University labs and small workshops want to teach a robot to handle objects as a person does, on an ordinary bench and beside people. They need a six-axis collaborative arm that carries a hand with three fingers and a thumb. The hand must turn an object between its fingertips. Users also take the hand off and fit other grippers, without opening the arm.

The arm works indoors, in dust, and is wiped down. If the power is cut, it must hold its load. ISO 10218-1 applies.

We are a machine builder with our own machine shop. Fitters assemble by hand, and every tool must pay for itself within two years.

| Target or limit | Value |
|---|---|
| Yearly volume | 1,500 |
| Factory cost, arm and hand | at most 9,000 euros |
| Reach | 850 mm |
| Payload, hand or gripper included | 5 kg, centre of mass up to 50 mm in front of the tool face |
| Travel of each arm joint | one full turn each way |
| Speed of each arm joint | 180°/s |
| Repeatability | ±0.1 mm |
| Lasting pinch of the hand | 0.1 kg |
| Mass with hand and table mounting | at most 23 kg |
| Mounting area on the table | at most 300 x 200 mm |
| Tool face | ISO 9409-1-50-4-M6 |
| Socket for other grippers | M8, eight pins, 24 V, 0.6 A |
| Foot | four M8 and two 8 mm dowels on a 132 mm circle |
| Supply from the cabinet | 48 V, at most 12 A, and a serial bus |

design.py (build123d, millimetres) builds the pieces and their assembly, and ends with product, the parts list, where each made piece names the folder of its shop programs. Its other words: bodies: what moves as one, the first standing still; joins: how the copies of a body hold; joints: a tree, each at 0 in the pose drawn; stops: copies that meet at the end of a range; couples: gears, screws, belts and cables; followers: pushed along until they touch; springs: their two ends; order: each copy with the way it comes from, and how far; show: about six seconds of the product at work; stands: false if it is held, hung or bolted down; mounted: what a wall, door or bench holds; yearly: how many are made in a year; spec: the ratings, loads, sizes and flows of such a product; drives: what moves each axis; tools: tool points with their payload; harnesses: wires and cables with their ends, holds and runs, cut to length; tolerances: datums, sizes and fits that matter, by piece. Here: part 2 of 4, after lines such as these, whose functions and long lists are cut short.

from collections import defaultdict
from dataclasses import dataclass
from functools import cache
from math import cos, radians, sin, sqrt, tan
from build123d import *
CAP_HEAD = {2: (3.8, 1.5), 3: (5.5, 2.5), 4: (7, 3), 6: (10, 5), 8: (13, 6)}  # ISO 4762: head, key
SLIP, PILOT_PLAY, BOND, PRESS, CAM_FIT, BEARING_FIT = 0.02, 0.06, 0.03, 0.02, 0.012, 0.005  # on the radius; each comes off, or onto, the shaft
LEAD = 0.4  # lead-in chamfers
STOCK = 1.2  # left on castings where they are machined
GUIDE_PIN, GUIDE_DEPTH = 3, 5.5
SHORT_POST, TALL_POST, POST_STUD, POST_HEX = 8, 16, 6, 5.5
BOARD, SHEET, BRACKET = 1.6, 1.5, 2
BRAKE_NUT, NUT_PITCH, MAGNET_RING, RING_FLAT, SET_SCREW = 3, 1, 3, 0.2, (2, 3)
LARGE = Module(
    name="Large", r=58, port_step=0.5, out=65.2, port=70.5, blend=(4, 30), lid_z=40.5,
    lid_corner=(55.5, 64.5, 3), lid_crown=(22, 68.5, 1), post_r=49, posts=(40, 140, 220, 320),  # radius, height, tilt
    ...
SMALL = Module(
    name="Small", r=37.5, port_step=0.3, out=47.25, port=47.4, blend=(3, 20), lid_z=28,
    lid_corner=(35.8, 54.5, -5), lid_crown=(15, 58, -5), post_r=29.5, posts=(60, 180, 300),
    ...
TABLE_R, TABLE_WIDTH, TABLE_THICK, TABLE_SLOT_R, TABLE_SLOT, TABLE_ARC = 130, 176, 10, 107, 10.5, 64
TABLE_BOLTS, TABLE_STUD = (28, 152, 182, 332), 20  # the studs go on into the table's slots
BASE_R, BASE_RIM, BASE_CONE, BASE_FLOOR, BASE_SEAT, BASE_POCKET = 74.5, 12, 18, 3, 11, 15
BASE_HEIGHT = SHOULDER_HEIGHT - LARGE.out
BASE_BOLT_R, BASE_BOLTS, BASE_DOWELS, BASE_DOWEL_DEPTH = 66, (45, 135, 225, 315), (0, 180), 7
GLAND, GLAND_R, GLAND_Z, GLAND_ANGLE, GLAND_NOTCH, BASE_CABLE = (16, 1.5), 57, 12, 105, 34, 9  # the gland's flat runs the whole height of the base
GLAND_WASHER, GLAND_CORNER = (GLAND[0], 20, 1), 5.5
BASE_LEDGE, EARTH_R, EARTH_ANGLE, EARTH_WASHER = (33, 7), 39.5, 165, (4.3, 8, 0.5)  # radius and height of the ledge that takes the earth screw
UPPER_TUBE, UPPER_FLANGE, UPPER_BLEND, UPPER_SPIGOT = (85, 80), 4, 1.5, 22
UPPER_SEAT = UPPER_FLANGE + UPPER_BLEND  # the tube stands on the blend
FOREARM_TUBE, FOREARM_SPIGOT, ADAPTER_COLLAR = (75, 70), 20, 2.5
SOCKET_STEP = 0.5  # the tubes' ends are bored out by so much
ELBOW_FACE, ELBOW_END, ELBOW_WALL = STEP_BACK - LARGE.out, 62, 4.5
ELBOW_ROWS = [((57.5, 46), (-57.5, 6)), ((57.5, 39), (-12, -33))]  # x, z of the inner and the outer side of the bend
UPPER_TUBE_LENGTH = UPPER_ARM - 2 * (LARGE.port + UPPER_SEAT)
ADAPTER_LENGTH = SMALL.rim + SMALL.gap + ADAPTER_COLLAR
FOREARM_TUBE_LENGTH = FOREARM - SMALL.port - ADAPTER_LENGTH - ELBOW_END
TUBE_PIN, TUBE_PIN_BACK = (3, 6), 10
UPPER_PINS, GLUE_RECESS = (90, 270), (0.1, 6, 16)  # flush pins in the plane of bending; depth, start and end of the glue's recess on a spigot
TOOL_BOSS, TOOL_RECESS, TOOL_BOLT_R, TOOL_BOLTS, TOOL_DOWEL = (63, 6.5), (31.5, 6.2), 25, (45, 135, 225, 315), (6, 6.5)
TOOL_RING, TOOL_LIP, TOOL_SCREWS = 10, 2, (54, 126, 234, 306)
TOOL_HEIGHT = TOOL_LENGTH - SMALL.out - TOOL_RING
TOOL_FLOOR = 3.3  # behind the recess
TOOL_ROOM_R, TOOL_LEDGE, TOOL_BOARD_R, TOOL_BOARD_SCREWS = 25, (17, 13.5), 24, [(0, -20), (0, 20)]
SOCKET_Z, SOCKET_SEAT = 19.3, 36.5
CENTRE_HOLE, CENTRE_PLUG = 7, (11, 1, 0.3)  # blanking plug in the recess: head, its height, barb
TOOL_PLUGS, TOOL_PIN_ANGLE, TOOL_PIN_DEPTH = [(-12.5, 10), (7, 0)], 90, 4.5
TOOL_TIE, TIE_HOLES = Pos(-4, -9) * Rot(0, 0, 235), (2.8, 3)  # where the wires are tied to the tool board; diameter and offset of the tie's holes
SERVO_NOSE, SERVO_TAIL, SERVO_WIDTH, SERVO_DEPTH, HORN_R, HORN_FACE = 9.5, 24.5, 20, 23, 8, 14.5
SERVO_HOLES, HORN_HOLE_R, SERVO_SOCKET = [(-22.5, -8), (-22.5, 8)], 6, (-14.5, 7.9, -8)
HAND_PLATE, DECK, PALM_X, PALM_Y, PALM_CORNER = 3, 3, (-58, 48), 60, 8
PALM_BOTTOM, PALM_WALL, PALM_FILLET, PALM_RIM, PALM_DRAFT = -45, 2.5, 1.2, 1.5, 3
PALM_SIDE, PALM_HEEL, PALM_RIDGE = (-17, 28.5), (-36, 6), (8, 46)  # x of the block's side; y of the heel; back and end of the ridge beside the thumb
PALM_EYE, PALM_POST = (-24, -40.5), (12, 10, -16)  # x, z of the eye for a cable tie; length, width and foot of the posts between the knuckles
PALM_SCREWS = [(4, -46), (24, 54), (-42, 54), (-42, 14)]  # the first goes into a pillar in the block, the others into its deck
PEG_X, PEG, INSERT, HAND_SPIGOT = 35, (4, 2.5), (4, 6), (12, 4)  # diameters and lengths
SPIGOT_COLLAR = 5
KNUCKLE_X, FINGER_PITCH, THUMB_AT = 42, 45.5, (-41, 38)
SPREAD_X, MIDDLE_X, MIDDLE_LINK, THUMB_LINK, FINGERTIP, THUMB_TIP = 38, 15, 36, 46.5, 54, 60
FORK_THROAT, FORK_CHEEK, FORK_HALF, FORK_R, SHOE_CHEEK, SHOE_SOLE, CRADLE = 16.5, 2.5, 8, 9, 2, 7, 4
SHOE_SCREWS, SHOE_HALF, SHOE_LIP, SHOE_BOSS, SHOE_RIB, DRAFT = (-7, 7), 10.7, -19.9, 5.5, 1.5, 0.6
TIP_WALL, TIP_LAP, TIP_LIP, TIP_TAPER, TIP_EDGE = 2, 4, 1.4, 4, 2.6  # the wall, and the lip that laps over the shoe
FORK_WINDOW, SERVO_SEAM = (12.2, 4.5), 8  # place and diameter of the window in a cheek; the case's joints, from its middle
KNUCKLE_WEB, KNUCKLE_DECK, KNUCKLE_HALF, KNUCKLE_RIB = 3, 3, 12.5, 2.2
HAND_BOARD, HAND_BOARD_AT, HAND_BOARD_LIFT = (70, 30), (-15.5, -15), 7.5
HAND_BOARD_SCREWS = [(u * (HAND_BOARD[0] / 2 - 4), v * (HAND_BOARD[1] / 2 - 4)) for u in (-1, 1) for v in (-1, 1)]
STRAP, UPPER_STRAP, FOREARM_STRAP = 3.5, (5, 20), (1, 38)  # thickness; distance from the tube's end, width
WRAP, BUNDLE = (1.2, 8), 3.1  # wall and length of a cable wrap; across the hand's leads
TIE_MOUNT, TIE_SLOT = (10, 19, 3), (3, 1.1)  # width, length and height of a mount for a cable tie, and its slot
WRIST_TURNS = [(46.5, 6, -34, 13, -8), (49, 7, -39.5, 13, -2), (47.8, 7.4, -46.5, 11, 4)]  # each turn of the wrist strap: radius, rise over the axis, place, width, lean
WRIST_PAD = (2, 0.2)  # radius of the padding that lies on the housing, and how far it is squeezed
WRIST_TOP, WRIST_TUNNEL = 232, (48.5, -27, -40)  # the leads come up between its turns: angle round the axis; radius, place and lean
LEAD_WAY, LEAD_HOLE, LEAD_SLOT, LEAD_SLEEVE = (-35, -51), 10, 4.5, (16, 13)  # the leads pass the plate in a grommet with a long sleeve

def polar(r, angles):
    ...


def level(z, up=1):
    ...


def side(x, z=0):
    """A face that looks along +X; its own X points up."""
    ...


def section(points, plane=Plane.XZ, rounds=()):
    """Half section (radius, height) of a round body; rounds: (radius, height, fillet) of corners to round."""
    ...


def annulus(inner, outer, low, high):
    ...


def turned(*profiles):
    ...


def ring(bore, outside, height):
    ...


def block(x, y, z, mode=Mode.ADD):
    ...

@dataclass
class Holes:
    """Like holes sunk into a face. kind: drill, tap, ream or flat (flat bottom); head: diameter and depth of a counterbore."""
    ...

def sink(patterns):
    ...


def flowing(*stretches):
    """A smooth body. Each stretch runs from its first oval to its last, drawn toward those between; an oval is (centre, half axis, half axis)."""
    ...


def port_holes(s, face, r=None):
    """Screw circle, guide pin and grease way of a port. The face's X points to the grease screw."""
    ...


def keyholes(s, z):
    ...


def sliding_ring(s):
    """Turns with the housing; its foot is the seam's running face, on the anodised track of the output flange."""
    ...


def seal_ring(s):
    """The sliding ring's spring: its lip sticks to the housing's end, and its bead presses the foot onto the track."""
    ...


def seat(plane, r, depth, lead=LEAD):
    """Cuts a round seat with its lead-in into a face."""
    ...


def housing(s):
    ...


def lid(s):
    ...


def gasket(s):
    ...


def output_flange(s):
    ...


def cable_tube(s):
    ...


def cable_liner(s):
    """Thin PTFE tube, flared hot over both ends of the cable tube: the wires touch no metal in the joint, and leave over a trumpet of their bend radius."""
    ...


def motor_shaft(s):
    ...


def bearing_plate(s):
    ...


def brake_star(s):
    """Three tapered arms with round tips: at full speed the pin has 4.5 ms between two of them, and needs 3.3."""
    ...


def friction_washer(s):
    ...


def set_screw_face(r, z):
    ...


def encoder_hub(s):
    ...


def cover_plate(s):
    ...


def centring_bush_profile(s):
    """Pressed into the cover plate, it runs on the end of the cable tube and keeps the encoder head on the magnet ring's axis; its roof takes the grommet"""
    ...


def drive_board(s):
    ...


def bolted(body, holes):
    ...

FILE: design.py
def wave_generator(s):
    """The press fit centres it, two flats carry the torque of motor and brake, and a shoulder and a retaining ring take the gear's thrust."""
    hub, recess, rim, low, high = s.cam_seat / 2 + 3, s.cam_recess[0] / 2, s.mesh_r - 0.7, s.spline + 1, s.spline + s.spline_width
    with BuildPart() as part:
        revolve(section([(0, s.cam_low), (recess, s.cam_low), (recess, low), (rim, low, LEAD), (rim, high, LEAD), (rim - 4, high), (rim - 4, high - 1), (hub, high - 1),
                         (hub, s.cam_top), (0, s.cam_top)]), Axis.Z)
        with BuildSketch(level(s.cam_low)):
            Circle(s.cam_seat / 2)
            Rectangle(s.cam_flats, s.r, mode=Mode.INTERSECT)
        extrude(amount=s.cam_top - s.cam_low, mode=Mode.SUBTRACT)
        chamfer(part.faces().sort_by(Axis.Z)[-1].inner_wires()[0].edges(), 0.3)
    return part.part


def cam_clip(s):
    (thick, wide, lug), r = s.clip, s.clip_groove[0] / 2
    eyes = [(way * (lug / 2 + 0.5), r + lug / 2 - 0.4) for way in (1, -1)]
    with BuildPart() as part:
        with BuildSketch():
            with Locations((0, -wide / 4)):
                Circle(r + 0.75 * wide)
            with Locations(*eyes):
                Circle(lug / 2)
                Circle(lug / 4, mode=Mode.SUBTRACT)
            Circle(r, mode=Mode.SUBTRACT)
            Rectangle(1.4, s.r, align=(Align.CENTER, Align.MIN), mode=Mode.SUBTRACT)
        extrude(amount=thick)
    return part.part


def stator(s):
    (low, high), bore, r = s.stack, s.rotor_r + 0.5, s.stator_r - BOND
    return turned([(bore, low), (bore + 2, low), (bore + 2, low - s.winding, 1), (r - 2, low - s.winding, 1), (r - 2, low), (r, low, 0.3),
                   (r, high), (r - 2, high), (r - 2, high + s.winding, 0.5), (bore + 2, high + s.winding, 1), (bore + 2, high), (bore, high)])


def bearing_inner(sizes, race):
    (bore, _, width), r = sizes, race / 2
    return turned([(bore / 2, 0, 0.3), (r, 0), (r, width / 2 - 1), (r - 0.6, width / 2), (r, width / 2 + 1), (r, width), (bore / 2, width, 0.3)])


def bearing_outer(sizes, race):
    (bore, outside, width), r = sizes, race / 2 + 0.02
    land = outside / 2 - (race - bore) / 2
    return turned([(r, 0.3), (land, 0.3), (land, 0), (outside / 2, 0, 0.3), (outside / 2, width, 0.3), (land, width), (land, width - 0.3),
                   (r, width - 0.3), (r, width / 2 + 1), (r - 0.6, width / 2), (r, width / 2 - 1)])


def lip_seal(bore, outside, width):
    a, b = bore / 2, outside / 2
    return turned([(a + 0.5, 0), (b, 0, 0.3), (b, width, 0.3), (b - 1, width), (b - 1, 1), (a + 1.2, 1), (a + 0.9, width - 0.4), (a, width - 0.4), (a, width - 1.2)])


# ================================================================ foot
def table_plate_holes():
    top = level(TABLE_THICK)
    return [Holes(top, polar(BASE_BOLT_R, BASE_BOLTS), 8, TABLE_THICK + 2.5, "tap"), Holes(top, polar(BASE_BOLT_R, BASE_DOWELS), 8, TABLE_THICK + 1, "ream")]


def table_plate_outline():
    with BuildSketch() as plate:
        Circle(TABLE_R)
        Rectangle(3 * TABLE_R, TABLE_WIDTH, mode=Mode.INTERSECT)
        fillet([v for v in plate.vertices() if abs(v.Y) > 1], 6)
        for a in (0, 180):
            SlotArc(Edge.make_three_point_arc(*polar(TABLE_SLOT_R, (a - TABLE_ARC / 2, a, a + TABLE_ARC / 2))), TABLE_SLOT, mode=Mode.SUBTRACT)
    return plate.sketch


def make_table_plate():
    with BuildPart() as part:
        extrude(table_plate_outline(), TABLE_THICK)
        sink(table_plate_holes())
    return part.part


def base_profile():
    s = LARGE
    return [(0, 0), (BASE_R, 0, 0.5), (BASE_R, BASE_RIM), (s.r, BASE_CONE), (s.r, BASE_HEIGHT, 0.3), (s.pilot_r, BASE_HEIGHT, LEAD),
            (s.pilot_r, BASE_LEDGE[1]), BASE_LEDGE, (BASE_LEDGE[0], BASE_FLOOR), (0, BASE_FLOOR)]


GLAND_FACE = Plane(Rot(0, 0, GLAND_ANGLE) * side(GLAND_R, GLAND_Z).location * Rot(0, 0, 90))


def base_holes():
    return [*port_holes(LARGE, level(BASE_HEIGHT), LARGE.r),
            Holes(level(BASE_SEAT), polar(BASE_BOLT_R, BASE_BOLTS), 8.5, BASE_SEAT + 0.5),
            Holes(level(0, -1), polar(BASE_BOLT_R, BASE_DOWELS), 8, BASE_DOWEL_DEPTH + 1, "ream"),
            Holes(level(BASE_LEDGE[1]), polar(EARTH_R, [EARTH_ANGLE]), 4, BASE_LEDGE[1] + 1.5, "tap"),
            Holes(GLAND_FACE, [(0, 0)], GLAND[0], GLAND_R - LARGE.pilot_r - 1, "tap", fine=GLAND[1])]


def make_base():
    with BuildPart() as part:
        revolve(section(base_profile()), Axis.Z)
        with BuildSketch(level(BASE_SEAT)):
            with Locations(*[Rot(0, 0, a) * Pos(BASE_BOLT_R + 10, 0) for a in BASE_BOLTS]):
                SlotCenterToCenter(20, BASE_POCKET)
        extrude(amount=BASE_HEIGHT, mode=Mode.SUBTRACT)
        with BuildSketch():
            with Locations(Rot(0, 0, GLAND_ANGLE) * Pos(GLAND_R + 15, 0)):
                RectangleRounded(30, GLAND_NOTCH, GLAND_CORNER)
        extrude(amount=BASE_HEIGHT, mode=Mode.SUBTRACT)
        sink(base_holes())
    return part.part


def make_cable_gland():
    with BuildPart() as part:
        revolve(section([(BASE_CABLE / 2, -8), (GLAND[0] / 2, -8), (GLAND[0] / 2, 3.5), (7.6, 3.5), (7.6, 5.5), (10.6, 5.5), (10.6, 19), (7.6, 25), (BASE_CABLE / 2, 25)]), Axis.Z)
        with BuildSketch():
            RegularPolygon(9.5, 6, major_radius=False)
            Circle(BASE_CABLE / 2 + 1, mode=Mode.SUBTRACT)
        extrude(amount=3.5)
    return part.part


# ================================================================ upper arm, elbow, forearm
def tube_profile(sizes, length, spigot):
    outer, inner = sizes[0] / 2, sizes[1] / 2
    socket, deep = inner + SOCKET_STEP, spigot + 1
    return [(socket, 0, LEAD), (outer, 0, 0.2), (outer, length, 0.2), (socket, length, LEAD), (socket, length - deep), (inner, length - deep), (inner, deep), (socket, deep)]


UPPER_SPIGOT_R = UPPER_TUBE[1] / 2 + SOCKET_STEP - BOND
SPIGOT_GROOVE = (2 * (UPPER_SPIGOT_R - GLUE_RECESS[0]), UPPER_SEAT + GLUE_RECESS[1], UPPER_SEAT + GLUE_RECESS[2])


def upper_pin_holes(r, *heights):
    """The pins set both flanges' screw circles in line, and hold the arm's peak moment without the glue."""
    return [Holes(Plane(Rot(0, 0, a) * side(r).location), [(z, 0) for z in heights], TUBE_PIN[0], 4, "ream") for a in UPPER_PINS]


def upper_tube_holes():
    return upper_pin_holes(UPPER_TUBE[0] / 2, TUBE_PIN_BACK, UPPER_TUBE_LENGTH - TUBE_PIN_BACK)


def make_upper_tube():
    with BuildPart() as part:
        revolve(section(tube_profile(UPPER_TUBE, UPPER_TUBE_LENGTH, UPPER_SPIGOT)), Axis.Z)
        sink(upper_tube_holes())
    return part.part


def tube_flange_profile():
    s, spigot, top = LARGE, UPPER_SPIGOT_R, UPPER_SEAT + UPPER_SPIGOT
    bore = UPPER_TUBE[1] / 2 - 2.5
    return [(s.pilot_r - 3, -s.pilot_length), (s.pilot_r - PILOT_PLAY, -s.pilot_length, LEAD), (s.pilot_r - PILOT_PLAY, 0), (s.port_r, 0, 0.2), (s.port_r, UPPER_FLANGE, 0.6),
            (UPPER_TUBE[0] / 2 + UPPER_BLEND, UPPER_FLANGE), (UPPER_TUBE[0] / 2, UPPER_SEAT), (spigot, UPPER_SEAT), (spigot, top, 0.6), (bore, top, 0.6), (bore, -1.5)]


def tube_flange_holes():
    s, top = LARGE, level(UPPER_FLANGE)
    return [Holes(top, polar(s.bolt_r, s.bolts), s.screw + 0.5, UPPER_FLANGE + 0.5), Holes(top, polar(s.bolt_r, [180]), GUIDE_PIN + 0.1, UPPER_FLANGE + 0.5),
            *upper_pin_holes(UPPER_SPIGOT_R, UPPER_SEAT + TUBE_PIN_BACK)]


def make_tube_flange():
    with BuildPart() as part:
        revolve(section(tube_flange_profile()), Axis.Z)
        revolve(annulus(SPIGOT_GROOVE[0] / 2, UPPER_SPIGOT_R + 1, *SPIGOT_GROOVE[1:]), Axis.Z, mode=Mode.SUBTRACT)
        sink(tube_flange_holes())
    return part.part


def elbow_ovals(inset, end_inset):
    r, end = LARGE.r, FOREARM_TUBE[0] / 2
    rows = [((r, ELBOW_FACE + STOCK), (-r, ELBOW_FACE + STOCK)), *ELBOW_ROWS, ((ELBOW_END + STOCK, end), (ELBOW_END + STOCK, -end))]
    ovals = []
    for ((a, b), (c, d)), wall in zip(rows, (inset, inset, inset, end_inset)):
        half = Vector(a - c, 0, b - d) / 2
        ovals.append((Vector(a + c, 0, b + d) / 2, Vector(0, half.length - wall, 0), half.normalized() * (half.length - wall)))
    return ovals


ELBOW_SPIGOT_R, ELBOW_BORE_R = FOREARM_TUBE[1] / 2 + SOCKET_STEP - BOND, 31


@cache
def elbow_skin():
    ovals = elbow_ovals(0, 0)
    c, u, v = ovals[-1]
    return flowing(ovals, [ovals[-1], (c + Vector(FOREARM_SPIGOT, 0, 0), u, v)])


@cache
def elbow_room():
    ovals = elbow_ovals(ELBOW_WALL, FOREARM_TUBE[0] / 2 - ELBOW_BORE_R)
    (c, u, v), back = ovals[-1], ELBOW_FACE - LARGE.port_ring
    with BuildPart() as part:
        add(flowing(ovals, [ovals[-1], (c + Vector(FOREARM_SPIGOT + 1, 0, 0), u, v)]))
        split(bisect_by=level(back), keep=Keep.BOTTOM)
        revolve(annulus(0, LARGE.pilot_r - STOCK, back - 1, ELBOW_FACE + STOCK + 1), Axis.Z)
    return part.part


def elbow_holes():
    pin = Plane(origin=(ELBOW_END + TUBE_PIN_BACK, 0, ELBOW_SPIGOT_R), x_dir=(1, 0, 0), z_dir=(0, 0, 1))
    return [*port_holes(LARGE, level(ELBOW_FACE), LARGE.r), Holes(pin, [(0, 0)], TUBE_PIN[0], TUBE_PIN[1], "ream")]


def make_elbow():
    skin, room = elbow_skin(), elbow_room()
    tip, r = ELBOW_END + FOREARM_SPIGOT, ELBOW_SPIGOT_R
    with BuildPart() as part:
        add(skin)
        split(bisect_by=level(ELBOW_FACE), keep=Keep.BOTTOM)
        revolve(section([(ELBOW_END, r), (tip - LEAD, r), (tip, r - LEAD), (tip, 0), (tip + 5, 0), (tip + 5, r + 5), (ELBOW_END, r + 5)], Plane.XZ).rotate(Axis.X, 150), Axis.X, mode=Mode.SUBTRACT)
        add(room, mode=Mode.SUBTRACT)
        seat(level(ELBOW_FACE), LARGE.pilot_r, LARGE.pilot_length + 1)
        sink(elbow_holes())
    return part.part


def forearm_tube_holes():
    return [Holes(side(FOREARM_TUBE[0] / 2), [(TUBE_PIN_BACK, 0), (FOREARM_TUBE_LENGTH - TUBE_PIN_BACK, 0)], TUBE_PIN[0], 3.5, "ream")]


def make_forearm_tube():
    with BuildPart() as part:
        revolve(section(tube_profile(FOREARM_TUBE, FOREARM_TUBE_LENGTH, FOREARM_SPIGOT)), Axis.Z)
        sink(forearm_tube_holes())
    return part.part


ADAPTER_GROOVE = (2 * SMALL.pilot_r, SMALL.rim, SMALL.rim + SMALL.gap)  # room for the screw heads: diameter, from, to


def forearm_adapter_profile():
    s, top = SMALL, ADAPTER_LENGTH + FOREARM_SPIGOT
    return [(s.pilot_r - 5, -s.pilot_length, 1), (s.pilot_r - PILOT_PLAY, -s.pilot_length, LEAD), (s.pilot_r - PILOT_PLAY, 0), (s.r, 0, 0.3), (s.r, ADAPTER_LENGTH, 0.2),
            (ELBOW_SPIGOT_R, ADAPTER_LENGTH), (ELBOW_SPIGOT_R, top, LEAD), (ELBOW_BORE_R + 1, top, LEAD), (ELBOW_BORE_R + 1, ADAPTER_LENGTH + 5), (s.pilot_r - 5, ADAPTER_LENGTH + 1)]


def forearm_adapter_holes():
    return [Holes(Plane(origin=(-ELBOW_SPIGOT_R, 0, ADAPTER_LENGTH + TUBE_PIN_BACK), x_dir=(0, 0, 1), z_dir=(-1, 0, 0)), [(0, 0)], TUBE_PIN[0], 5, "ream")]


def make_forearm_adapter():
    with BuildPart() as part:
        revolve(section(forearm_adapter_profile()), Axis.Z)
        revolve(annulus(ADAPTER_GROOVE[0] / 2, SMALL.r + 1, *ADAPTER_GROOVE[1:]), Axis.Z, mode=Mode.SUBTRACT)
        extrude(keyholes(SMALL, 0), SMALL.rim, dir=(0, 0, 1), mode=Mode.SUBTRACT)
        sink(forearm_adapter_holes())
    return part.part


# ================================================================ tool end
def tool_ring_profile():
    return [(SMALL.pilot_r, 0, LEAD), (SMALL.r, 0, 0.2), (SMALL.r, TOOL_RING, 0.2), (SMALL.pilot_r, TOOL_RING, LEAD)]


def tool_ring_holes():
    top = level(TOOL_RING)
    return [*port_holes(SMALL, top, SMALL.r), Holes(top, polar(SMALL.bolt_r, TOOL_SCREWS), 3.4, TOOL_RING + 0.5, head=(6, 5.5)),
            Holes(top, polar(SMALL.bolt_r, [TOOL_PIN_ANGLE]), GUIDE_PIN, TOOL_RING + 0.5, "ream")]


def make_tool_ring():
    with BuildPart() as part:
        revolve(section(tool_ring_profile()), Axis.Z)
        sink(tool_ring_holes())
    return part.part


def tool_flange_profile():
    s, boss, recess, lip, (well, ledge) = SMALL, TOOL_BOSS[0] / 2, TOOL_RECESS[0] / 2, TOOL_HEIGHT + TOOL_LIP, TOOL_LEDGE
    return [(0, TOOL_RECESS[1]), (recess, TOOL_RECESS[1]), (recess, 0, LEAD), (boss, 0, 0.8), (boss, TOOL_BOSS[1]), (s.r, TOOL_BOSS[1], 0.8), (s.r, TOOL_HEIGHT, 0.2),
            (s.pilot_r - PILOT_PLAY, TOOL_HEIGHT), (s.pilot_r - PILOT_PLAY, lip, LEAD), (TOOL_ROOM_R, lip, LEAD), (TOOL_ROOM_R, ledge), (well, ledge), (well, TOOL_RECESS[1] + TOOL_FLOOR), (0, TOOL_RECESS[1] + TOOL_FLOOR)]


def tool_flange_holes():
    face = level(0, -1)
    return [Holes(face, polar(TOOL_BOLT_R, TOOL_BOLTS), 6, 8.5, "tap"), Holes(face, [(TOOL_BOLT_R, 0)], *TOOL_DOWEL, "ream"),
            Holes(level(TOOL_RECESS[1], -1), [(0, 0)], CENTRE_HOLE, TOOL_FLOOR + 0.5),
            Holes(level(TOOL_HEIGHT), polar(SMALL.bolt_r, TOOL_SCREWS), 3, 6.5, "tap"), Holes(level(TOOL_LEDGE[1]), TOOL_BOARD_SCREWS, 3, 5.5, "tap"),
            Holes(level(TOOL_HEIGHT), polar(SMALL.bolt_r, [TOOL_PIN_ANGLE]), GUIDE_PIN, TOOL_PIN_DEPTH, "ream"),
            Holes(side(SMALL.r, SOCKET_Z), [(0, 0)], 8, SMALL.r - TOOL_ROOM_R + 1.5, "tap", head=(9.5, SMALL.r - SOCKET_SEAT), fine=0.5)]


def make_tool_flange():
    with BuildPart() as part:
        revolve(section(tool_flange_profile()), Axis.Z)
        sink(tool_flange_holes())
    return part.part


def make_centre_plug():
    (head, high, barb), shank, end = CENTRE_PLUG, CENTRE_HOLE / 2, -TOOL_FLOOR - 1.2
    return turned([(0, 0), (shank - 0.7, 0), (shank - 0.7, end), (shank - 0.2, end), (shank + barb, -TOOL_FLOOR), (shank, -TOOL_FLOOR), (shank, 0), (head / 2, 0), (head / 2, high, LEAD), (0, high)])


def make_tool_board():
    with BuildPart() as part:
        with BuildSketch():
            Circle(TOOL_BOARD_R)
            with Locations(*TOOL_BOARD_SCREWS):
                Circle(1.6, mode=Mode.SUBTRACT)
            with Locations(*[TOOL_TIE * Pos(0, way * TIE_HOLES[1]) for way in (1, -1)]):
                Circle(TIE_HOLES[0] / 2, mode=Mode.SUBTRACT)
        extrude(amount=BOARD)
    return part.part


def make_tool_socket():
    with BuildPart() as part:  # IEC 61076-2-104, M8, eight pins
        revolve(section([(0, -9), (4, -9, 0.3), (4, 0), (4.5, 0), (4.5, 2), (4, 2), (4, 8, 0.3), (3.2, 8), (3.2, 3), (0, 3)]), Axis.Z)
        with BuildSketch(level(3)):
            with Locations((0, 0), *polar(2, [360 / 7 * k for k in range(7)])):
                Circle(0.3)
        extrude(amount=4)
    return part.part


# ================================================================ straps for the hand's leads
def strap(tube, width):
    return turned([(tube / 2, 0), (tube / 2 + STRAP, 0, 1), (tube / 2 + STRAP, width, 1), (tube / 2, width)])


def make_bundle_wrap():
    return ring(BUNDLE, BUNDLE + 2 * WRAP[0], WRAP[1])


def make_tie_mount():
    """It stands on X = 0, and its hollow foot lies along a tube or housing."""
    width, length, height = TIE_MOUNT
    with BuildPart() as part:
        with BuildSketch(side(-1)):
            RectangleRounded(length, width, 2)
        extrude(amount=2.1)
        block((0, height), (-2.5, 2.5), (-3.5, 3.5))
        block((1.1, 1.1 + TIE_SLOT[1]), (-width, width), (-TIE_SLOT[0] / 2, TIE_SLOT[0] / 2), Mode.SUBTRACT)
        with Locations((-LARGE.r, 0)):
            Cylinder(LARGE.r, 2 * length, mode=Mode.SUBTRACT)
    return part.part


def make_upper_strap():
    return strap(UPPER_TUBE[0], UPPER_STRAP[1])


def make_forearm_strap():
    return strap(FOREARM_TUBE[0], FOREARM_STRAP[1])


def padded(r, width, edge):
    with BuildPart() as part:
        Cylinder(r, width)
        fillet(part.edges().filter_by(GeomType.CIRCLE), edge)
    return part.part


def wrist_tunnel():
    r, z, lean = WRIST_TUNNEL
    return Rot(0, 0, WRIST_TOP) * Pos(r, 0, z) * Rot(0, lean, 0)


def make_wrist_strap():
    """Three padded turns over the seam, which fan out over the leads. Its padding is drawn tight on the end of the housing, and it is gathered where it passes the side port."""
    s, top = SMALL, Rot(0, 0, WRIST_TOP)
    turns = [top * Pos(rise, 0, z) * Rot(0, lean, 0) * padded(r, width, 3) for r, rise, z, width, lean in WRIST_TURNS]
    with BuildPart() as part:
        add(turns)
        revolve(annulus(0, s.r + 1, -2 * s.out, 0), Axis.Z, mode=Mode.SUBTRACT)
        with Locations((0, 0, s.end + 3)):
            Torus(s.r + WRIST_PAD[0] - WRIST_PAD[1], WRIST_PAD[0])
        split(bisect_by=Plane(Pos(0, 0, -23.5) * Rot(0, 22, 0)), keep=Keep.BOTTOM)
        with Locations(wrist_tunnel()):
            Cylinder(BUNDLE / 2, s.out, mode=Mode.SUBTRACT)
    return part.part


# ================================================================ hand
# A servo's origin is on its axis, Z toward the horn, its tail toward -X. A fork's X points away from the servo that turns it.
HORN_HOLES = polar(HORN_HOLE_R, (0, 90, 180, 270))
WEB_HOLES = HORN_HOLES[::2]
SHUT_OFF = 3.5  # lean of the steps and notches where the halves of a mould close on each other


def make_servo_case():
    x, y, z = SERVO_SOCKET
    with BuildPart() as part:
        with BuildSketch() as outline:
            with Locations(((SERVO_NOSE - SERVO_TAIL) / 2, 0)):
                RectangleRounded(SERVO_NOSE + SERVO_TAIL, SERVO_WIDTH, 1.5)
        extrude(amount=SERVO_DEPTH / 2, both=True)
        chamfer(part.edges().filter_by(Plane.XY), 0.4)
        with BuildSketch(level(SERVO_SEAM), level(-SERVO_SEAM)):
            add(outline.sketch)
            offset(amount=-0.3, mode=Mode.SUBTRACT)
        extrude(amount=0.2, both=True, mode=Mode.SUBTRACT)
        sink([Holes(level(SERVO_DEPTH / 2), at, d, SERVO_DEPTH, "flat") for at, d in (([(0, 0)], 6), (SPREAD_SCREWS, 2))])
        for way in (1, -1):
            block((x - 5.1, x + 5.1), (way * (y - 2.3), way * SERVO_WIDTH), (-SERVO_DEPTH, z + 4.6), Mode.SUBTRACT)
    return part.part


def make_servo_horn():
    inner = SERVO_DEPTH / 2 + 0.05
    body = turned([(0, -HORN_FACE), (HORN_R, -HORN_FACE), (HORN_R, -inner), (2.97, -inner), (2.97, inner), (HORN_R, inner), (HORN_R, HORN_FACE), (0, HORN_FACE)])
    return bolted(body, Holes(level(HORN_FACE), HORN_HOLES, 2, 2 * HORN_FACE))


def servo_back(x):
    """A face so far behind a servo's axis, looking away from it; its own X lies along that axis."""
    return Plane(origin=(-x, 0, 0), x_dir=(0, 0, 1), z_dir=(-1, 0, 0))


def make_servo_shoe():
    back, bosses = servo_back(SERVO_TAIL + SHOE_SOLE), [(z, 0) for z in SHOE_SCREWS]
    with BuildPart() as part:
        with BuildSketch(servo_back(SERVO_TAIL)) as sole:
            RectangleRounded(SERVO_DEPTH + 2 * SHOE_CHEEK, 2 * SHOE_HALF, 0.8)
        extrude(amount=SHOE_SOLE, taper=DRAFT)
        with BuildSketch(servo_back(SERVO_TAIL)):
            add(sole.sketch_local)
            Rectangle(SERVO_DEPTH, 3 * SHOE_HALF, mode=Mode.SUBTRACT)
        extrude(amount=-SERVO_TAIL - SHOE_LIP, taper=DRAFT)
        with BuildSketch(back):  # cored out round two bosses for the tapping screws
            RectangleRounded(SERVO_DEPTH, 2 * (SHOE_HALF - SHOE_CHEEK), 1.5)
            Rectangle(SHOE_SCREWS[1] - SHOE_SCREWS[0], SHOE_RIB, mode=Mode.SUBTRACT)
            with Locations(*bosses):
                Circle(SHOE_BOSS / 2, mode=Mode.SUBTRACT)
        extrude(amount=FORK_CHEEK - SHOE_SOLE, taper=DRAFT, mode=Mode.SUBTRACT)
        fillet(part.edges(Select.LAST).group_by(Axis.X)[-1], 0.6)
        sink([*tail_holes(), Holes(back, bosses, 2.3, SHOE_SOLE, "flat")])
    return part.part


SPREAD_HORN = SERVO_WIDTH / 2 + CRADLE  # the spreading servo rides on the back of the finger, horn inward
SPREAD_BACK = SPREAD_HORN + HORN_FACE + SERVO_DEPTH / 2
SPREAD_SCREWS = [*SERVO_HOLES, *[(7.5, v) for _, v in SERVO_HOLES]]


def knuckle_slope():
    """The back of a knuckle link, from its fork up to its deck."""
    foot, head = Vector(FORK_THROAT, SPREAD_HORN), Vector(SPREAD_X - SERVO_NOSE - KNUCKLE_WEB - 1, SPREAD_BACK + KNUCKLE_DECK)
    return Plane(origin=foot, x_dir=head - foot, z_dir=(head - foot).cross(Vector(0, 0, 1)))


def knuckle_room():
    """What lies under a knuckle link: the room for the spreading servo, and the channel between its two ribs."""
    lean, nose, far, low = tan(radians(SHUT_OFF)), SPREAD_X - SERVO_NOSE - 0.3, 3 * SPREAD_X, -2 * FORK_R
    web = [(FORK_THROAT + KNUCKLE_WEB + y * lean, y) for y in (low, SPREAD_HORN + 0.5)]
    with BuildPart() as room:
        with BuildSketch():
            Polygon((far, low), (far, SPREAD_BACK), (nose, SPREAD_BACK), (nose - 20 * lean, SPREAD_BACK - 20), *web[::-1], align=None)
        extrude(amount=3 * HORN_FACE, both=True)
        with BuildPart():
            with BuildSketch(Plane(origin=(FORK_THROAT, SPREAD_HORN, 0), x_dir=(1, 0, 0), z_dir=(0, 1, 0))):
                Rectangle(2 * FORK_THROAT, 2 * (KNUCKLE_HALF - KNUCKLE_RIB))
            extrude(amount=SPREAD_BACK - SPREAD_HORN, taper=2 * DRAFT)
            split(bisect_by=knuckle_slope().offset(KNUCKLE_WEB + 0.8), keep=Keep.TOP)
    return room.part


def make_knuckle_link():
    back, end, top = FORK_THROAT + 2 * KNUCKLE_WEB, SPREAD_X + SERVO_TAIL + 1.5, SPREAD_BACK + KNUCKLE_DECK
    fork, room = moulded_frame(cheek(0, 1) + [(back, HORN_FACE + FORK_CHEEK)], (0,), [(0, FORK_R), (FORK_THROAT, FORK_HALF), (back, FORK_HALF)], fork_holes((0, 1))), knuckle_room()
    with BuildPart() as part:
        with BuildSketch(Plane(origin=((FORK_THROAT + end) / 2, 0, 0), x_dir=(1, 0, 0), z_dir=(0, 1, 0))):
            Rectangle(end - FORK_THROAT, 2 * KNUCKLE_HALF)
        extrude(amount=top, taper=DRAFT)
        split(bisect_by=knuckle_slope(), keep=Keep.TOP)
        fillet(part.faces().sort_by(Axis.Y)[-1].edges().sort_by(Axis.X)[0], 4)
        add(fork)
        add(room, mode=Mode.SUBTRACT)
        deck = Plane(origin=(SPREAD_X, top, 0), x_dir=(-1, 0, 0), z_dir=(0, 1, 0))
        with BuildSketch(deck):  # the servo's sockets stay free
            with Locations(*[(SERVO_SOCKET[0], way * KNUCKLE_HALF) for way in (1, -1)]):
                RectangleRounded(11.5, 14.5, 1)
        extrude(amount=-KNUCKLE_DECK, taper=DRAFT, mode=Mode.SUBTRACT)
        sink([Holes(deck, [(0, 0)], 2 * HORN_R + 1, KNUCKLE_DECK, "flat"), Holes(deck, SPREAD_SCREWS, 2.3, KNUCKLE_DECK, "flat")])
    return part.part


def cheek_holes(points, face, thickness, d=2.3):
    return [Holes(level(up * face, up), points, d, thickness + 0.5, "flat") for up in (1, -1)]


def fork_holes(*axes):
    """Horn screws, centre hole and window of each fork; axes: where it turns, and the way to its web."""
    patterns = (([(x + u, v) for x, _ in axes for u, v in HORN_HOLES], 2.3), ([(x, 0) for x, _ in axes], 5), ([(x + way * FORK_WINDOW[0], 0) for x, way in axes], FORK_WINDOW[1]))
    return [h for at, d in patterns for h in cheek_holes(at, HORN_FACE + FORK_CHEEK, FORK_CHEEK, d)]


def tail_holes():
    return cheek_holes(SERVO_HOLES, SERVO_DEPTH / 2 + SHOE_CHEEK, SHOE_CHEEK)


def moulded_frame(half_section, eyes, half_outline, holes):
    """A section on the parting plane Y = 0, drawn out both ways with draft and trimmed to the outline of the cheeks."""
    both = lambda points: Face(Wire.make_polygon(points + [(x, -v) for x, v in points[::-1]]))
    with BuildPart() as part:
        with BuildSketch(Plane.XZ) as parting:
            add(both(half_section))
            fillet([v for v in parting.vertices() if abs(abs(v.Y) - SERVO_DEPTH / 2) > 0.1], 0.8)
        extrude(amount=SHOE_HALF + 1, both=True, taper=DRAFT)
        with BuildSketch():
            add(both(half_outline))
            with Locations(*[(x, 0) for x in eyes]):
                Circle(FORK_R)
        extrude(amount=2 * HORN_FACE, both=True, mode=Mode.INTERSECT)
        sink(holes)
    return part.part


def cheek(x, way):
    """Section of a fork's cheek on the axis at x, from the web to its tip and back."""
    return [(x + way * FORK_THROAT, HORN_FACE), (x - way * (FORK_R + 2), HORN_FACE), (x - way * (FORK_R + 2), HORN_FACE + FORK_CHEEK)]


def middle_link_holes():
    return fork_holes((0, 1), (MIDDLE_LINK, -1))

def make_middle_link():
    return moulded_frame(cheek(0, 1) + cheek(MIDDLE_LINK, -1)[::-1], (0, MIDDLE_LINK), [(0, FORK_R), (MIDDLE_LINK / 2, FORK_HALF), (MIDDLE_LINK, FORK_R)], middle_link_holes())


def thumb_fork_holes():
    return [*fork_holes((0, 1)), Holes(side(FORK_THROAT + FORK_CHEEK), WEB_HOLES, 2.3, FORK_CHEEK + 0.5, "flat")]


def make_thumb_fork():
    back = FORK_THROAT + FORK_CHEEK
    return moulded_frame(cheek(0, 1) + [(back, HORN_FACE + FORK_CHEEK)], (0,), [(0, FORK_R), (back + 1, FORK_HALF)], thumb_fork_holes())


def thumb_link_holes():
    return fork_holes((-THUMB_LINK, 1)) + tail_holes()


def make_thumb_link():
    web, inner, outer = -SERVO_TAIL - 3, SERVO_DEPTH / 2, SERVO_DEPTH / 2 + SHOE_CHEEK
    half = [(web, HORN_FACE), *cheek(-THUMB_LINK, 1)[1:], (web + SHOE_CHEEK, HORN_FACE + FORK_CHEEK), (web + SHOE_CHEEK, outer), (SHOE_LIP, outer), (SHOE_LIP, inner), (-SERVO_TAIL, inner)]
    return moulded_frame(half, (-THUMB_LINK,), [(-THUMB_LINK, FORK_R), (web, FORK_HALF), (web + 1.5, SHOE_HALF), (SHOE_LIP + 1, SHOE_HALF)], thumb_link_holes())


def cradle_holes():
    inside = Plane(origin=(0, SERVO_WIDTH / 2, 0), x_dir=(1, 0, 0), z_dir=(0, -1, 0))
    return [Holes(inside, [(x, z) for x in (0, -MIDDLE_X) for z in (-HORN_HOLE_R, HORN_HOLE_R)], 2.3, CRADLE, "flat", head=(4.4, 1.7))]


def make_servo_cradle():
    inner, outer, back, inside = SERVO_DEPTH / 2, SERVO_DEPTH / 2 + SHOE_CHEEK, -SERVO_TAIL - 1, cradle_holes()[0].plane
    with BuildPart() as part:
        with BuildSketch(inside):  # cut back on the side of the servo's lead
            Polygon((back, -outer), (SHOE_LIP, -outer), (SHOE_LIP, -SERVO_NOSE), (SERVO_NOSE, -SERVO_NOSE), (SERVO_NOSE, outer), (back, outer), align=None)
        extrude(amount=CRADLE - 1, dir=(0, 1, 0), taper=DRAFT)
        with BuildSketch(inside):
            with Locations(*[((back + SHOE_LIP) / 2, up * (inner + outer) / 2) for up in (1, -1)]):
                Rectangle(SHOE_LIP - back, SHOE_CHEEK)
        extrude(amount=SERVO_WIDTH / 2 + SHOE_HALF, taper=DRAFT)
        fillet(part.faces().group_by(Axis.Y)[0].edges().filter_by(Axis.Z), 1.5)
        with BuildSketch(inside.offset(-CRADLE)):  # pad for the horn
            with Locations((-MIDDLE_X / 2, 0)):
                RectangleRounded(MIDDLE_X + 9, 2 * FORK_R, 4)
        extrude(amount=1)
        sink(cradle_holes() + tail_holes())
    return part.part


TIP_RIM = SERVO_TAIL + SHOE_SOLE - TIP_LAP


def tip_body(length, wall):
    """The outside of a tip or, a wall further in, its hollow."""
    with BuildPart() as part:
        with BuildSketch(servo_back(TIP_RIM)):
            Rectangle(SERVO_DEPTH + 2 * (SHOE_CHEEK + TIP_LIP - wall), 2 * (SHOE_HALF + TIP_LIP - wall))
        extrude(amount=length - wall - TIP_RIM, taper=TIP_TAPER)
        fillet(part.edges() - part.edges().group_by(Axis.X)[-1], wall / 2 or TIP_EDGE)
    return part.part


def tip_room(length):
    """The hollow, and the socket in which the shoe is glued"""
    hollow = tip_body(length, TIP_WALL)
    with BuildPart() as room:
        add(hollow)
        with BuildSketch(servo_back(TIP_RIM)):
            RectangleRounded(SERVO_DEPTH + 2 * SHOE_CHEEK + 0.2, 2 * SHOE_HALF + 0.2, 0.8)
        extrude(amount=TIP_LAP, taper=DRAFT)
    return room.part


def tip(length):
    skin, room = tip_body(length, 0), tip_room(length)
    with BuildPart() as part:
        add(skin)
        add(room, mode=Mode.SUBTRACT)
    return part.part


def make_fingertip():
    return tip(FINGERTIP)


def make_thumb_tip():
    return tip(THUMB_TIP)


FINGER_Y = dict(ring=-FINGER_PITCH, middle=0, index=FINGER_PITCH)
DECK_SCREWS = [(KNUCKLE_X, y + v) for y in FINGER_Y.values() for v in SHOE_SCREWS] + [(THUMB_AT[0] + v, THUMB_AT[1]) for v in SHOE_SCREWS]
PALM_PEGS = [(PEG_X, way * FINGER_PITCH) for way in (-1, 1)]
HAND_BOARD_POSTS = [(HAND_BOARD_AT[0] + x, HAND_BOARD_AT[1] + y) for x, y in HAND_BOARD_SCREWS]
HAND_BOARD_Z = PALM_BOTTOM + PALM_WALL + HAND_BOARD_LIFT
EYE_FACE = PALM_CORNER - PALM_Y - 0.5  # the inner face of the eye
# Notches in the palm's wall, which the leads are laid into: place, and the way that the wall looks there
NOTCHES = {"ring finger": (PALM_SIDE[1], -FINGER_PITCH / 2, 0), "middle finger": (PALM_SIDE[1], FINGER_PITCH / 2, 0), "index finger": ((PALM_RIDGE[0] + PALM_SIDE[1]) / 2, PALM_RIDGE[1], 90),
           "thumb": (-46, PALM_HEEL[1], 90), "supply": (PALM_SIDE[0], -46, 180)}
NOTCH = (11, 10.5, -34)  # through the wall, along it, and its floor


def hand_plate_outline():
    with BuildSketch() as plate:
        with Locations((sum(PALM_X) / 2, 0)):
            RectangleRounded(PALM_X[1] - PALM_X[0], 2 * PALM_Y, PALM_CORNER)
        with Locations(PALM_PEGS[1]):
            SlotCenterToCenter(1.5, PEG[0] + 0.2, rotation=90, mode=Mode.SUBTRACT)
        with Locations(LEAD_WAY):
            Rectangle(LEAD_SLOT, PALM_Y, align=(Align.CENTER, Align.MAX), mode=Mode.SUBTRACT)
        for points, d in ((polar(TOOL_BOLT_R, TOOL_BOLTS), 6.6), (PALM_SCREWS, 3.4), (DECK_SCREWS, 7), (PALM_PEGS[:1], PEG[0] + 0.2), ([LEAD_WAY], LEAD_HOLE)):
            with Locations(*points):
                Circle(d / 2, mode=Mode.SUBTRACT)
    return plate.sketch


def hand_plate_holes():
    return [Holes(level(HAND_PLATE), [at], d, HAND_PLATE + 1, "ream") for at, d in (((-TOOL_BOLT_R, 0), TOOL_DOWEL[0]), ((0, 0), HAND_SPIGOT[0]))]


def hand_spigot_profile():
    """It centres the hand plate in the 31.5 H7 recess of ISO 9409-1; its collar is clamped between the two."""
    shank, head, collar, low, high = HAND_SPIGOT[0] / 2 - SLIP, TOOL_RECESS[0] / 2 - SLIP, TOOL_BOSS[0] / 2, 0.2 - HAND_PLATE, SPIGOT_COLLAR + HAND_SPIGOT[1]
    return [(0, low), (shank, low, 0.3), (shank, 0), (collar, 0, LEAD), (collar, SPIGOT_COLLAR, LEAD), (head, SPIGOT_COLLAR), (head, high, LEAD), (0, high)]


def hand_spigot_holes():
    return [Holes(level(SPIGOT_COLLAR), polar(TOOL_BOLT_R, (*TOOL_BOLTS, 180)), 6.6, SPIGOT_COLLAR + 0.5)]


def make_hand_spigot():
    return bolted(turned(hand_spigot_profile()), *hand_spigot_holes())


def make_hand_plate():
    with BuildPart() as part:
        extrude(hand_plate_outline(), HAND_PLATE)
        sink(hand_plate_holes())
    return part.part


def palm_block(wall):
    """The outside of the block or, a wall further in, its hollow. It is cut back where the thumb swings and where the leads come down."""
    (rear, front), (near, far), (back, end), heel, edge = PALM_SIDE, PALM_HEEL, PALM_RIDGE, PALM_X[0] + PALM_RIM, PALM_RIM - PALM_Y
    with BuildPart() as part:
        with BuildSketch(level(-HAND_PLATE)) as plan:
            Polygon((front, edge), (front, end), (back, end), (back, far), (heel, far), (heel, near), (rear, near), (rear, edge), align=None)
            fillet(plan.vertices(), PALM_CORNER - PALM_RIM)
            if wall:
                offset(amount=-wall)
        extrude(amount=PALM_BOTTOM + wall + HAND_PLATE)
        draft(part.faces() - part.faces().filter_by(Plane.XY), level(-HAND_PLATE, -1), PALM_DRAFT)
        fillet(part.faces().sort_by(Axis.Z)[0].edges(), PALM_FILLET + PALM_WALL - wall)
    return part.part


def palm_posts(wall):
    length, width, foot = PALM_POST
    with BuildPart() as posts:
        with BuildSketch(level(-HAND_PLATE)):
            with Locations(*[(PALM_X[1] - length / 2 - 0.5, way * FINGER_PITCH / 2) for way in (1, -1)]):
                RectangleRounded(length - 2 * wall, width - 2 * wall, 1.5)
        extrude(amount=foot + wall + HAND_PLATE, taper=PALM_DRAFT)
    return posts.solids()


def core_pin(at, d, start, end):
    return Pos(*at) * turned([(0, start), (d / 2, start), (d / 2 - abs(end - start) * tan(radians(DRAFT)), end), (0, end)])


def palm_room():
    """The hollow round the pillar and the board's posts, the notches and the holes, all drawn toward the hand plate"""
    top, floor, hollow, posts = -HAND_PLATE, PALM_BOTTOM + PALM_WALL, palm_block(PALM_WALL), palm_posts(PALM_WALL)
    pillars = [core_pin(PALM_SCREWS[0], 10, floor, top), *[core_pin(at, 6, floor, HAND_BOARD_Z) for at in HAND_BOARD_POSTS]]
    pins = [core_pin(at, d, start, start - depth) for places, d, start, depth in (
        (polar(TOOL_BOLT_R, TOOL_BOLTS), 11.5, top, DECK), (DECK_SCREWS, 3.3, top, DECK), (PALM_SCREWS, INSERT[0], top, INSERT[1] + 1),
        (HAND_BOARD_POSTS, 2.4, HAND_BOARD_Z, HAND_BOARD_LIFT + 0.7)) for at in places]
    with BuildPart() as room:
        add(hollow)
        add(pillars, mode=Mode.SUBTRACT)
        with BuildSketch(level(top)):
            with Locations(*[Pos(x, y) * Rot(0, 0, angle) * Pos(-2.8, 0) for x, y, angle in NOTCHES.values()]):
                Rectangle(*NOTCH[:2])
        extrude(amount=NOTCH[2] - top, taper=SHUT_OFF)
        add([*posts, *pins])
    return room.solids()


def make_palm():
    top, under, (heel, front), rear, near = -HAND_PLATE, -HAND_PLATE - DECK, PALM_X, PALM_SIDE[0] - PALM_RIM, PALM_HEEL[0] - PALM_RIM
    body, posts, room, well = palm_block(0), palm_posts(0), palm_room(), core_pin(PALM_SCREWS[0], 6.5, PALM_BOTTOM, under - INSERT[1])
    with BuildPart() as part:
        with BuildSketch(level(top)) as deck:
            Polygon((front, -PALM_Y), (front, PALM_Y), (heel, PALM_Y), (heel, near), (rear, near), (rear, -PALM_Y), align=None)
            fillet(deck.vertices(), PALM_CORNER)
        extrude(amount=-DECK, taper=DRAFT)
        add(body)
        fillet(part.faces().filter_by(Plane.XY).group_by(Axis.Z)[1][0].inner_wires()[0].edges(), PALM_FILLET)
        add(posts)
        with BuildSketch(Plane.XZ.offset(-EYE_FACE)):
            with Locations(Pos(7, 0) * Pos(*PALM_EYE)):
                SlotOverall(22, 8)
            with Locations(PALM_EYE):
                Circle(2, mode=Mode.SUBTRACT)
        extrude(amount=PALM_WALL)
        with BuildSketch(level(under)):
            with Locations(*PALM_SCREWS[1:]):
                Circle(INSERT[0] + 0.2)
        extrude(amount=-INSERT[1], taper=DRAFT)
        with BuildSketch(level(top)):
            with Locations(*PALM_PEGS):
                Circle(PEG[0] / 2)
        extrude(amount=PEG[1], taper=PALM_DRAFT)
        add([*room, well], mode=Mode.SUBTRACT)
    return part.part


def make_hand_board():
    with BuildPart() as part:
        with BuildSketch():
            RectangleRounded(*HAND_BOARD, 2)
            with Locations(*HAND_BOARD_SCREWS):
                Circle(1.6, mode=Mode.SUBTRACT)
        extrude(amount=BOARD)
    return part.part


# ================================================================ standard parts
def screw(d, length, head, key, point=0):
    """Shank toward -Z, the head's outline above Z = 0, and a socket of that size in it; cross and star recesses are drawn as hexagons too"""
    with BuildPart() as part:
        end = [(0.1 * d, -length), (d / 2, point - length)] if point else [(d / 2, -length, 0.12 * d)]
        revolve(section([(0, -length), *end, (d / 2, 0), *head, (0, head[-1][1])]), Axis.Z)
        with BuildSketch(level(head[-1][1])):
            RegularPolygon(key / 2, 6, major_radius=False)
        extrude(amount=-0.55 * head[-1][1], mode=Mode.SUBTRACT)
    return part.part


def make_cap_screw(d, length):
    head, key = CAP_HEAD[d]
    return screw(d, length, [(head / 2, 0), (head / 2, d, 0.1 * d)], key)


def make_button_screw():
    return screw(3, 6, [(2.85, 0), (2.85, 0.3), (2.4, 1), (1.3, 1.65)], 2)


def make_pan_screw(length):
    return screw(2, length, [(2, 0), (2, 0.7), (1.2, 1.6)], 1.3)


def make_tapping_screw():
    return screw(2.9, 9.5, [(2.75, 0), (2.75, 1.4), (1.8, 2.4)], 2, point=2.3)


SEAM_SCREW = {4: (10, 9, 0.8, 7, 2.8), 3: (8, 7, 0.5, 5.5, 2)}  # length, washer and its thickness, across flats, head


def seam_screw(s):
    length, washer, thick, flats, head = SEAM_SCREW[s.screw]
    with BuildPart() as part:
        revolve(section([(0, -length), (s.screw / 2, -length, 0.4), (s.screw / 2, 0), (washer / 2, 0), (washer / 2, thick), (0, thick)]), Axis.Z)
        with BuildSketch(level(thick)):
            RegularPolygon(flats / 2, 6, major_radius=False)
        extrude(amount=head)
    return part.part


def standoff_depth(length):
    return min(POST_STUD + 1.5, length - 3)


def make_standoff(length, stud):
    with BuildPart() as part:
        with BuildSketch():
            RegularPolygon(POST_HEX / 2, 6, major_radius=False, rotation=30)
        extrude(amount=length)
        revolve(annulus(0, 1.5, -stud, 0), Axis.Z)
        sink([Holes(level(length), [(0, 0)], 3, standoff_depth(length), "flat")])
    return part.part


def make_insert():
    return turned([(1.5, -INSERT[1]), (INSERT[0] / 2, -INSERT[1], 0.2), (INSERT[0] / 2, 0), (1.5, 0)])


def make_table_nut():
    with BuildPart() as part:
        with BuildSketch():
            RegularPolygon(6.5, 6, major_radius=False)
            Circle(4, mode=Mode.SUBTRACT)
        extrude(amount=6.8)
    return part.part


def make_table_stud():
    return turned([(0, -TABLE_STUD), (4, -TABLE_STUD, 0.6), (4, 0, 0.6), (0, 0)])


def make_dowel(d, length):
    return turned([(0, 0), (d / 2, 0, 0.3), (d / 2, length, 0.3), (0, length)])


def make_diamond_pin():
    r, length = 4, 16
    shank = length - BASE_DOWEL_DEPTH
    with BuildPart() as part:
        revolve(section([(0, 0), (r + PRESS, 0, 0.3), (r + PRESS, shank), (r, shank), (r, length, 0.3), (0, length)]), Axis.Z)
        with BuildSketch(level(shank)):
            Circle(5)
            Polygon((2.9, 0), (0, 5), (-2.9, 0), (0, -5), align=None, mode=Mode.SUBTRACT)
        extrude(amount=BASE_DOWEL_DEPTH, mode=Mode.SUBTRACT)
    return part.part


def make_set_screw():
    d, length = SET_SCREW
    with BuildPart() as part:
        revolve(section([(0, -length), (d / 2, -length, 0.4), (d / 2, 0, 0.2), (0, 0)]), Axis.Z)
        with BuildSketch():
            RegularPolygon(0.45, 6, major_radius=False)
        extrude(amount=-1.2, mode=Mode.SUBTRACT)
    return part.part


# ================================================================ the made pieces that come in two sizes
def make_large_housing():
    return housing(LARGE)


def make_small_housing():
    return housing(SMALL)


def make_large_lid():
    return lid(LARGE)


def make_small_lid():
    return lid(SMALL)


def make_large_lid_gasket():
    return gasket(LARGE)


def make_small_lid_gasket():
    return gasket(SMALL)


def make_large_output_flange():
    return output_flange(LARGE)


def make_small_output_flange():
    return output_flange(SMALL)


def make_large_cable_tube():
    return cable_tube(LARGE)


def make_small_cable_tube():
    return cable_tube(SMALL)


def make_large_cable_liner():
    return cable_liner(LARGE)


def make_small_cable_liner():
    return cable_liner(SMALL)


def make_large_centring_bush():
    return turned(centring_bush_profile(LARGE))


def make_small_centring_bush():
    return turned(centring_bush_profile(SMALL))


def make_large_motor_shaft():
    return motor_shaft(LARGE)


def make_small_motor_shaft():
    return motor_shaft(SMALL)


def make_large_bearing_plate():
    return bearing_plate(LARGE)


def make_small_bearing_plate():
    return bearing_plate(SMALL)


def make_large_brake_star():
    return brake_star(LARGE)


def make_small_brake_star():
    return brake_star(SMALL)


def make_large_encoder_hub():
    return encoder_hub(LARGE)


def make_large_friction_washer():
    return friction_washer(LARGE)


def make_small_encoder_hub():
    return encoder_hub(SMALL)


def make_small_friction_washer():
    return friction_washer(SMALL)


def make_large_cover_plate():
    return cover_plate(LARGE)


def make_small_cover_plate():
    return cover_plate(SMALL)


def make_large_drive_board():
    return drive_board(LARGE)


def make_small_drive_board():
    return drive_board(SMALL)


def make_large_sliding_ring():
    return sliding_ring(LARGE)


def make_small_sliding_ring():
    return sliding_ring(SMALL)


def make_large_seal_ring():
    return seal_ring(LARGE)


def make_small_seal_ring():
    return seal_ring(SMALL)


# ================================================================ where each copy lies, what it moves with, and when it goes in
PLACES, BODIES = defaultdict(list), defaultdict(list)
JOINS, JOINTS, STOPS, COUPLES, FOLLOWERS, SPRINGS, DRIVES, ORDER = [], [], [], [], [], [], [], []
UP, DOWN, FLIP = (0, 0, 1), (0, 0, -1), Rot(180, 0, 0)
RATIO = 101  # a 100:1 gear with its flexspline held


def point(frame, *p):
    return [round(v, 4) for v in (frame * Pos(*p)).position]


def way(frame, *v):
    return [round(c, 7) for c in (frame * Pos(*v)).position - frame.position]


def frame_at(origin, x, z):
    return Plane(origin=origin, x_dir=x, z_dir=z).location


def put(piece, place, body):
    PLACES[piece].append(place)
    BODIES[body].append(f"{piece}-{len(PLACES[piece])}")
    return BODIES[body][-1]


class Bench:
    """A sub-assembly in the making: places and directions are given in its frame."""

    def __init__(self, name, frame, body, steps=None):
        self.name, self.frame, self.body, self.steps = name, frame, body, [] if steps is None else steps

    def on(self, frame, body=None):
        return Bench(self.name, frame, body or self.body, self.steps)

    def step(self, copies, source=UP, travel=130, **more):
        self.steps.append({"put": copies, "from": way(self.frame, *source), "travel": travel, **more} if any("put" in s for s in self.steps) else {"put": copies})

    def fit(self, piece, place=Pos(), source=UP, travel=130, body=None):
        copies = [put(piece, self.frame * p, body or self.body) for p in (place if isinstance(place, list) else [place])]
        self.step(copies, source, travel)
        return copies[0]

    def fit_round(self, piece, place, *moves):
        self.steps.append({"put": [put(piece, self.frame * place, self.body)], "path": [way(self.frame, *move) for move in moves]})
        return BODIES[self.body][-1]

    def ring_of(self, piece, points, z, source=UP, travel=40, body=None):
        return self.fit(piece, [Pos(x, y, z) * (FLIP if source == DOWN else Pos()) for x, y in points], source, travel, body)

    def wrap(self, piece, place, how):
        self.steps.append({"put": [put(piece, self.frame * place, self.body)], "in_place": how})
        return BODIES[self.body][-1]

    def take(self, group, source=UP, travel=150, twist=0):
        self.steps.append({"group": group.name, "steps": group.steps})
        turn = {"turn": {"at": point(self.frame, 0, 0, 0), "axis": way(self.frame, *UP), "angle": twist}} if twist else {}
        self.step(["@" + group.name], source, travel, **turn)


def lift(z):
    return Pos(0, 0, z)


def hinge(name, on, moves, frame, sense=1, **more):
    JOINTS.append({"name": name, "type": "hinge", "on": on, "moves": moves, "at": point(frame, 0, 0, 0), "axis": way(frame, 0, 0, sense), **more})


def set_screw(b, shaft_r, z):
    b.fit("Set screw M2x3", set_screw_face(shaft_r + SET_SCREW[1], z).location, (-1, 0, 0), 12)
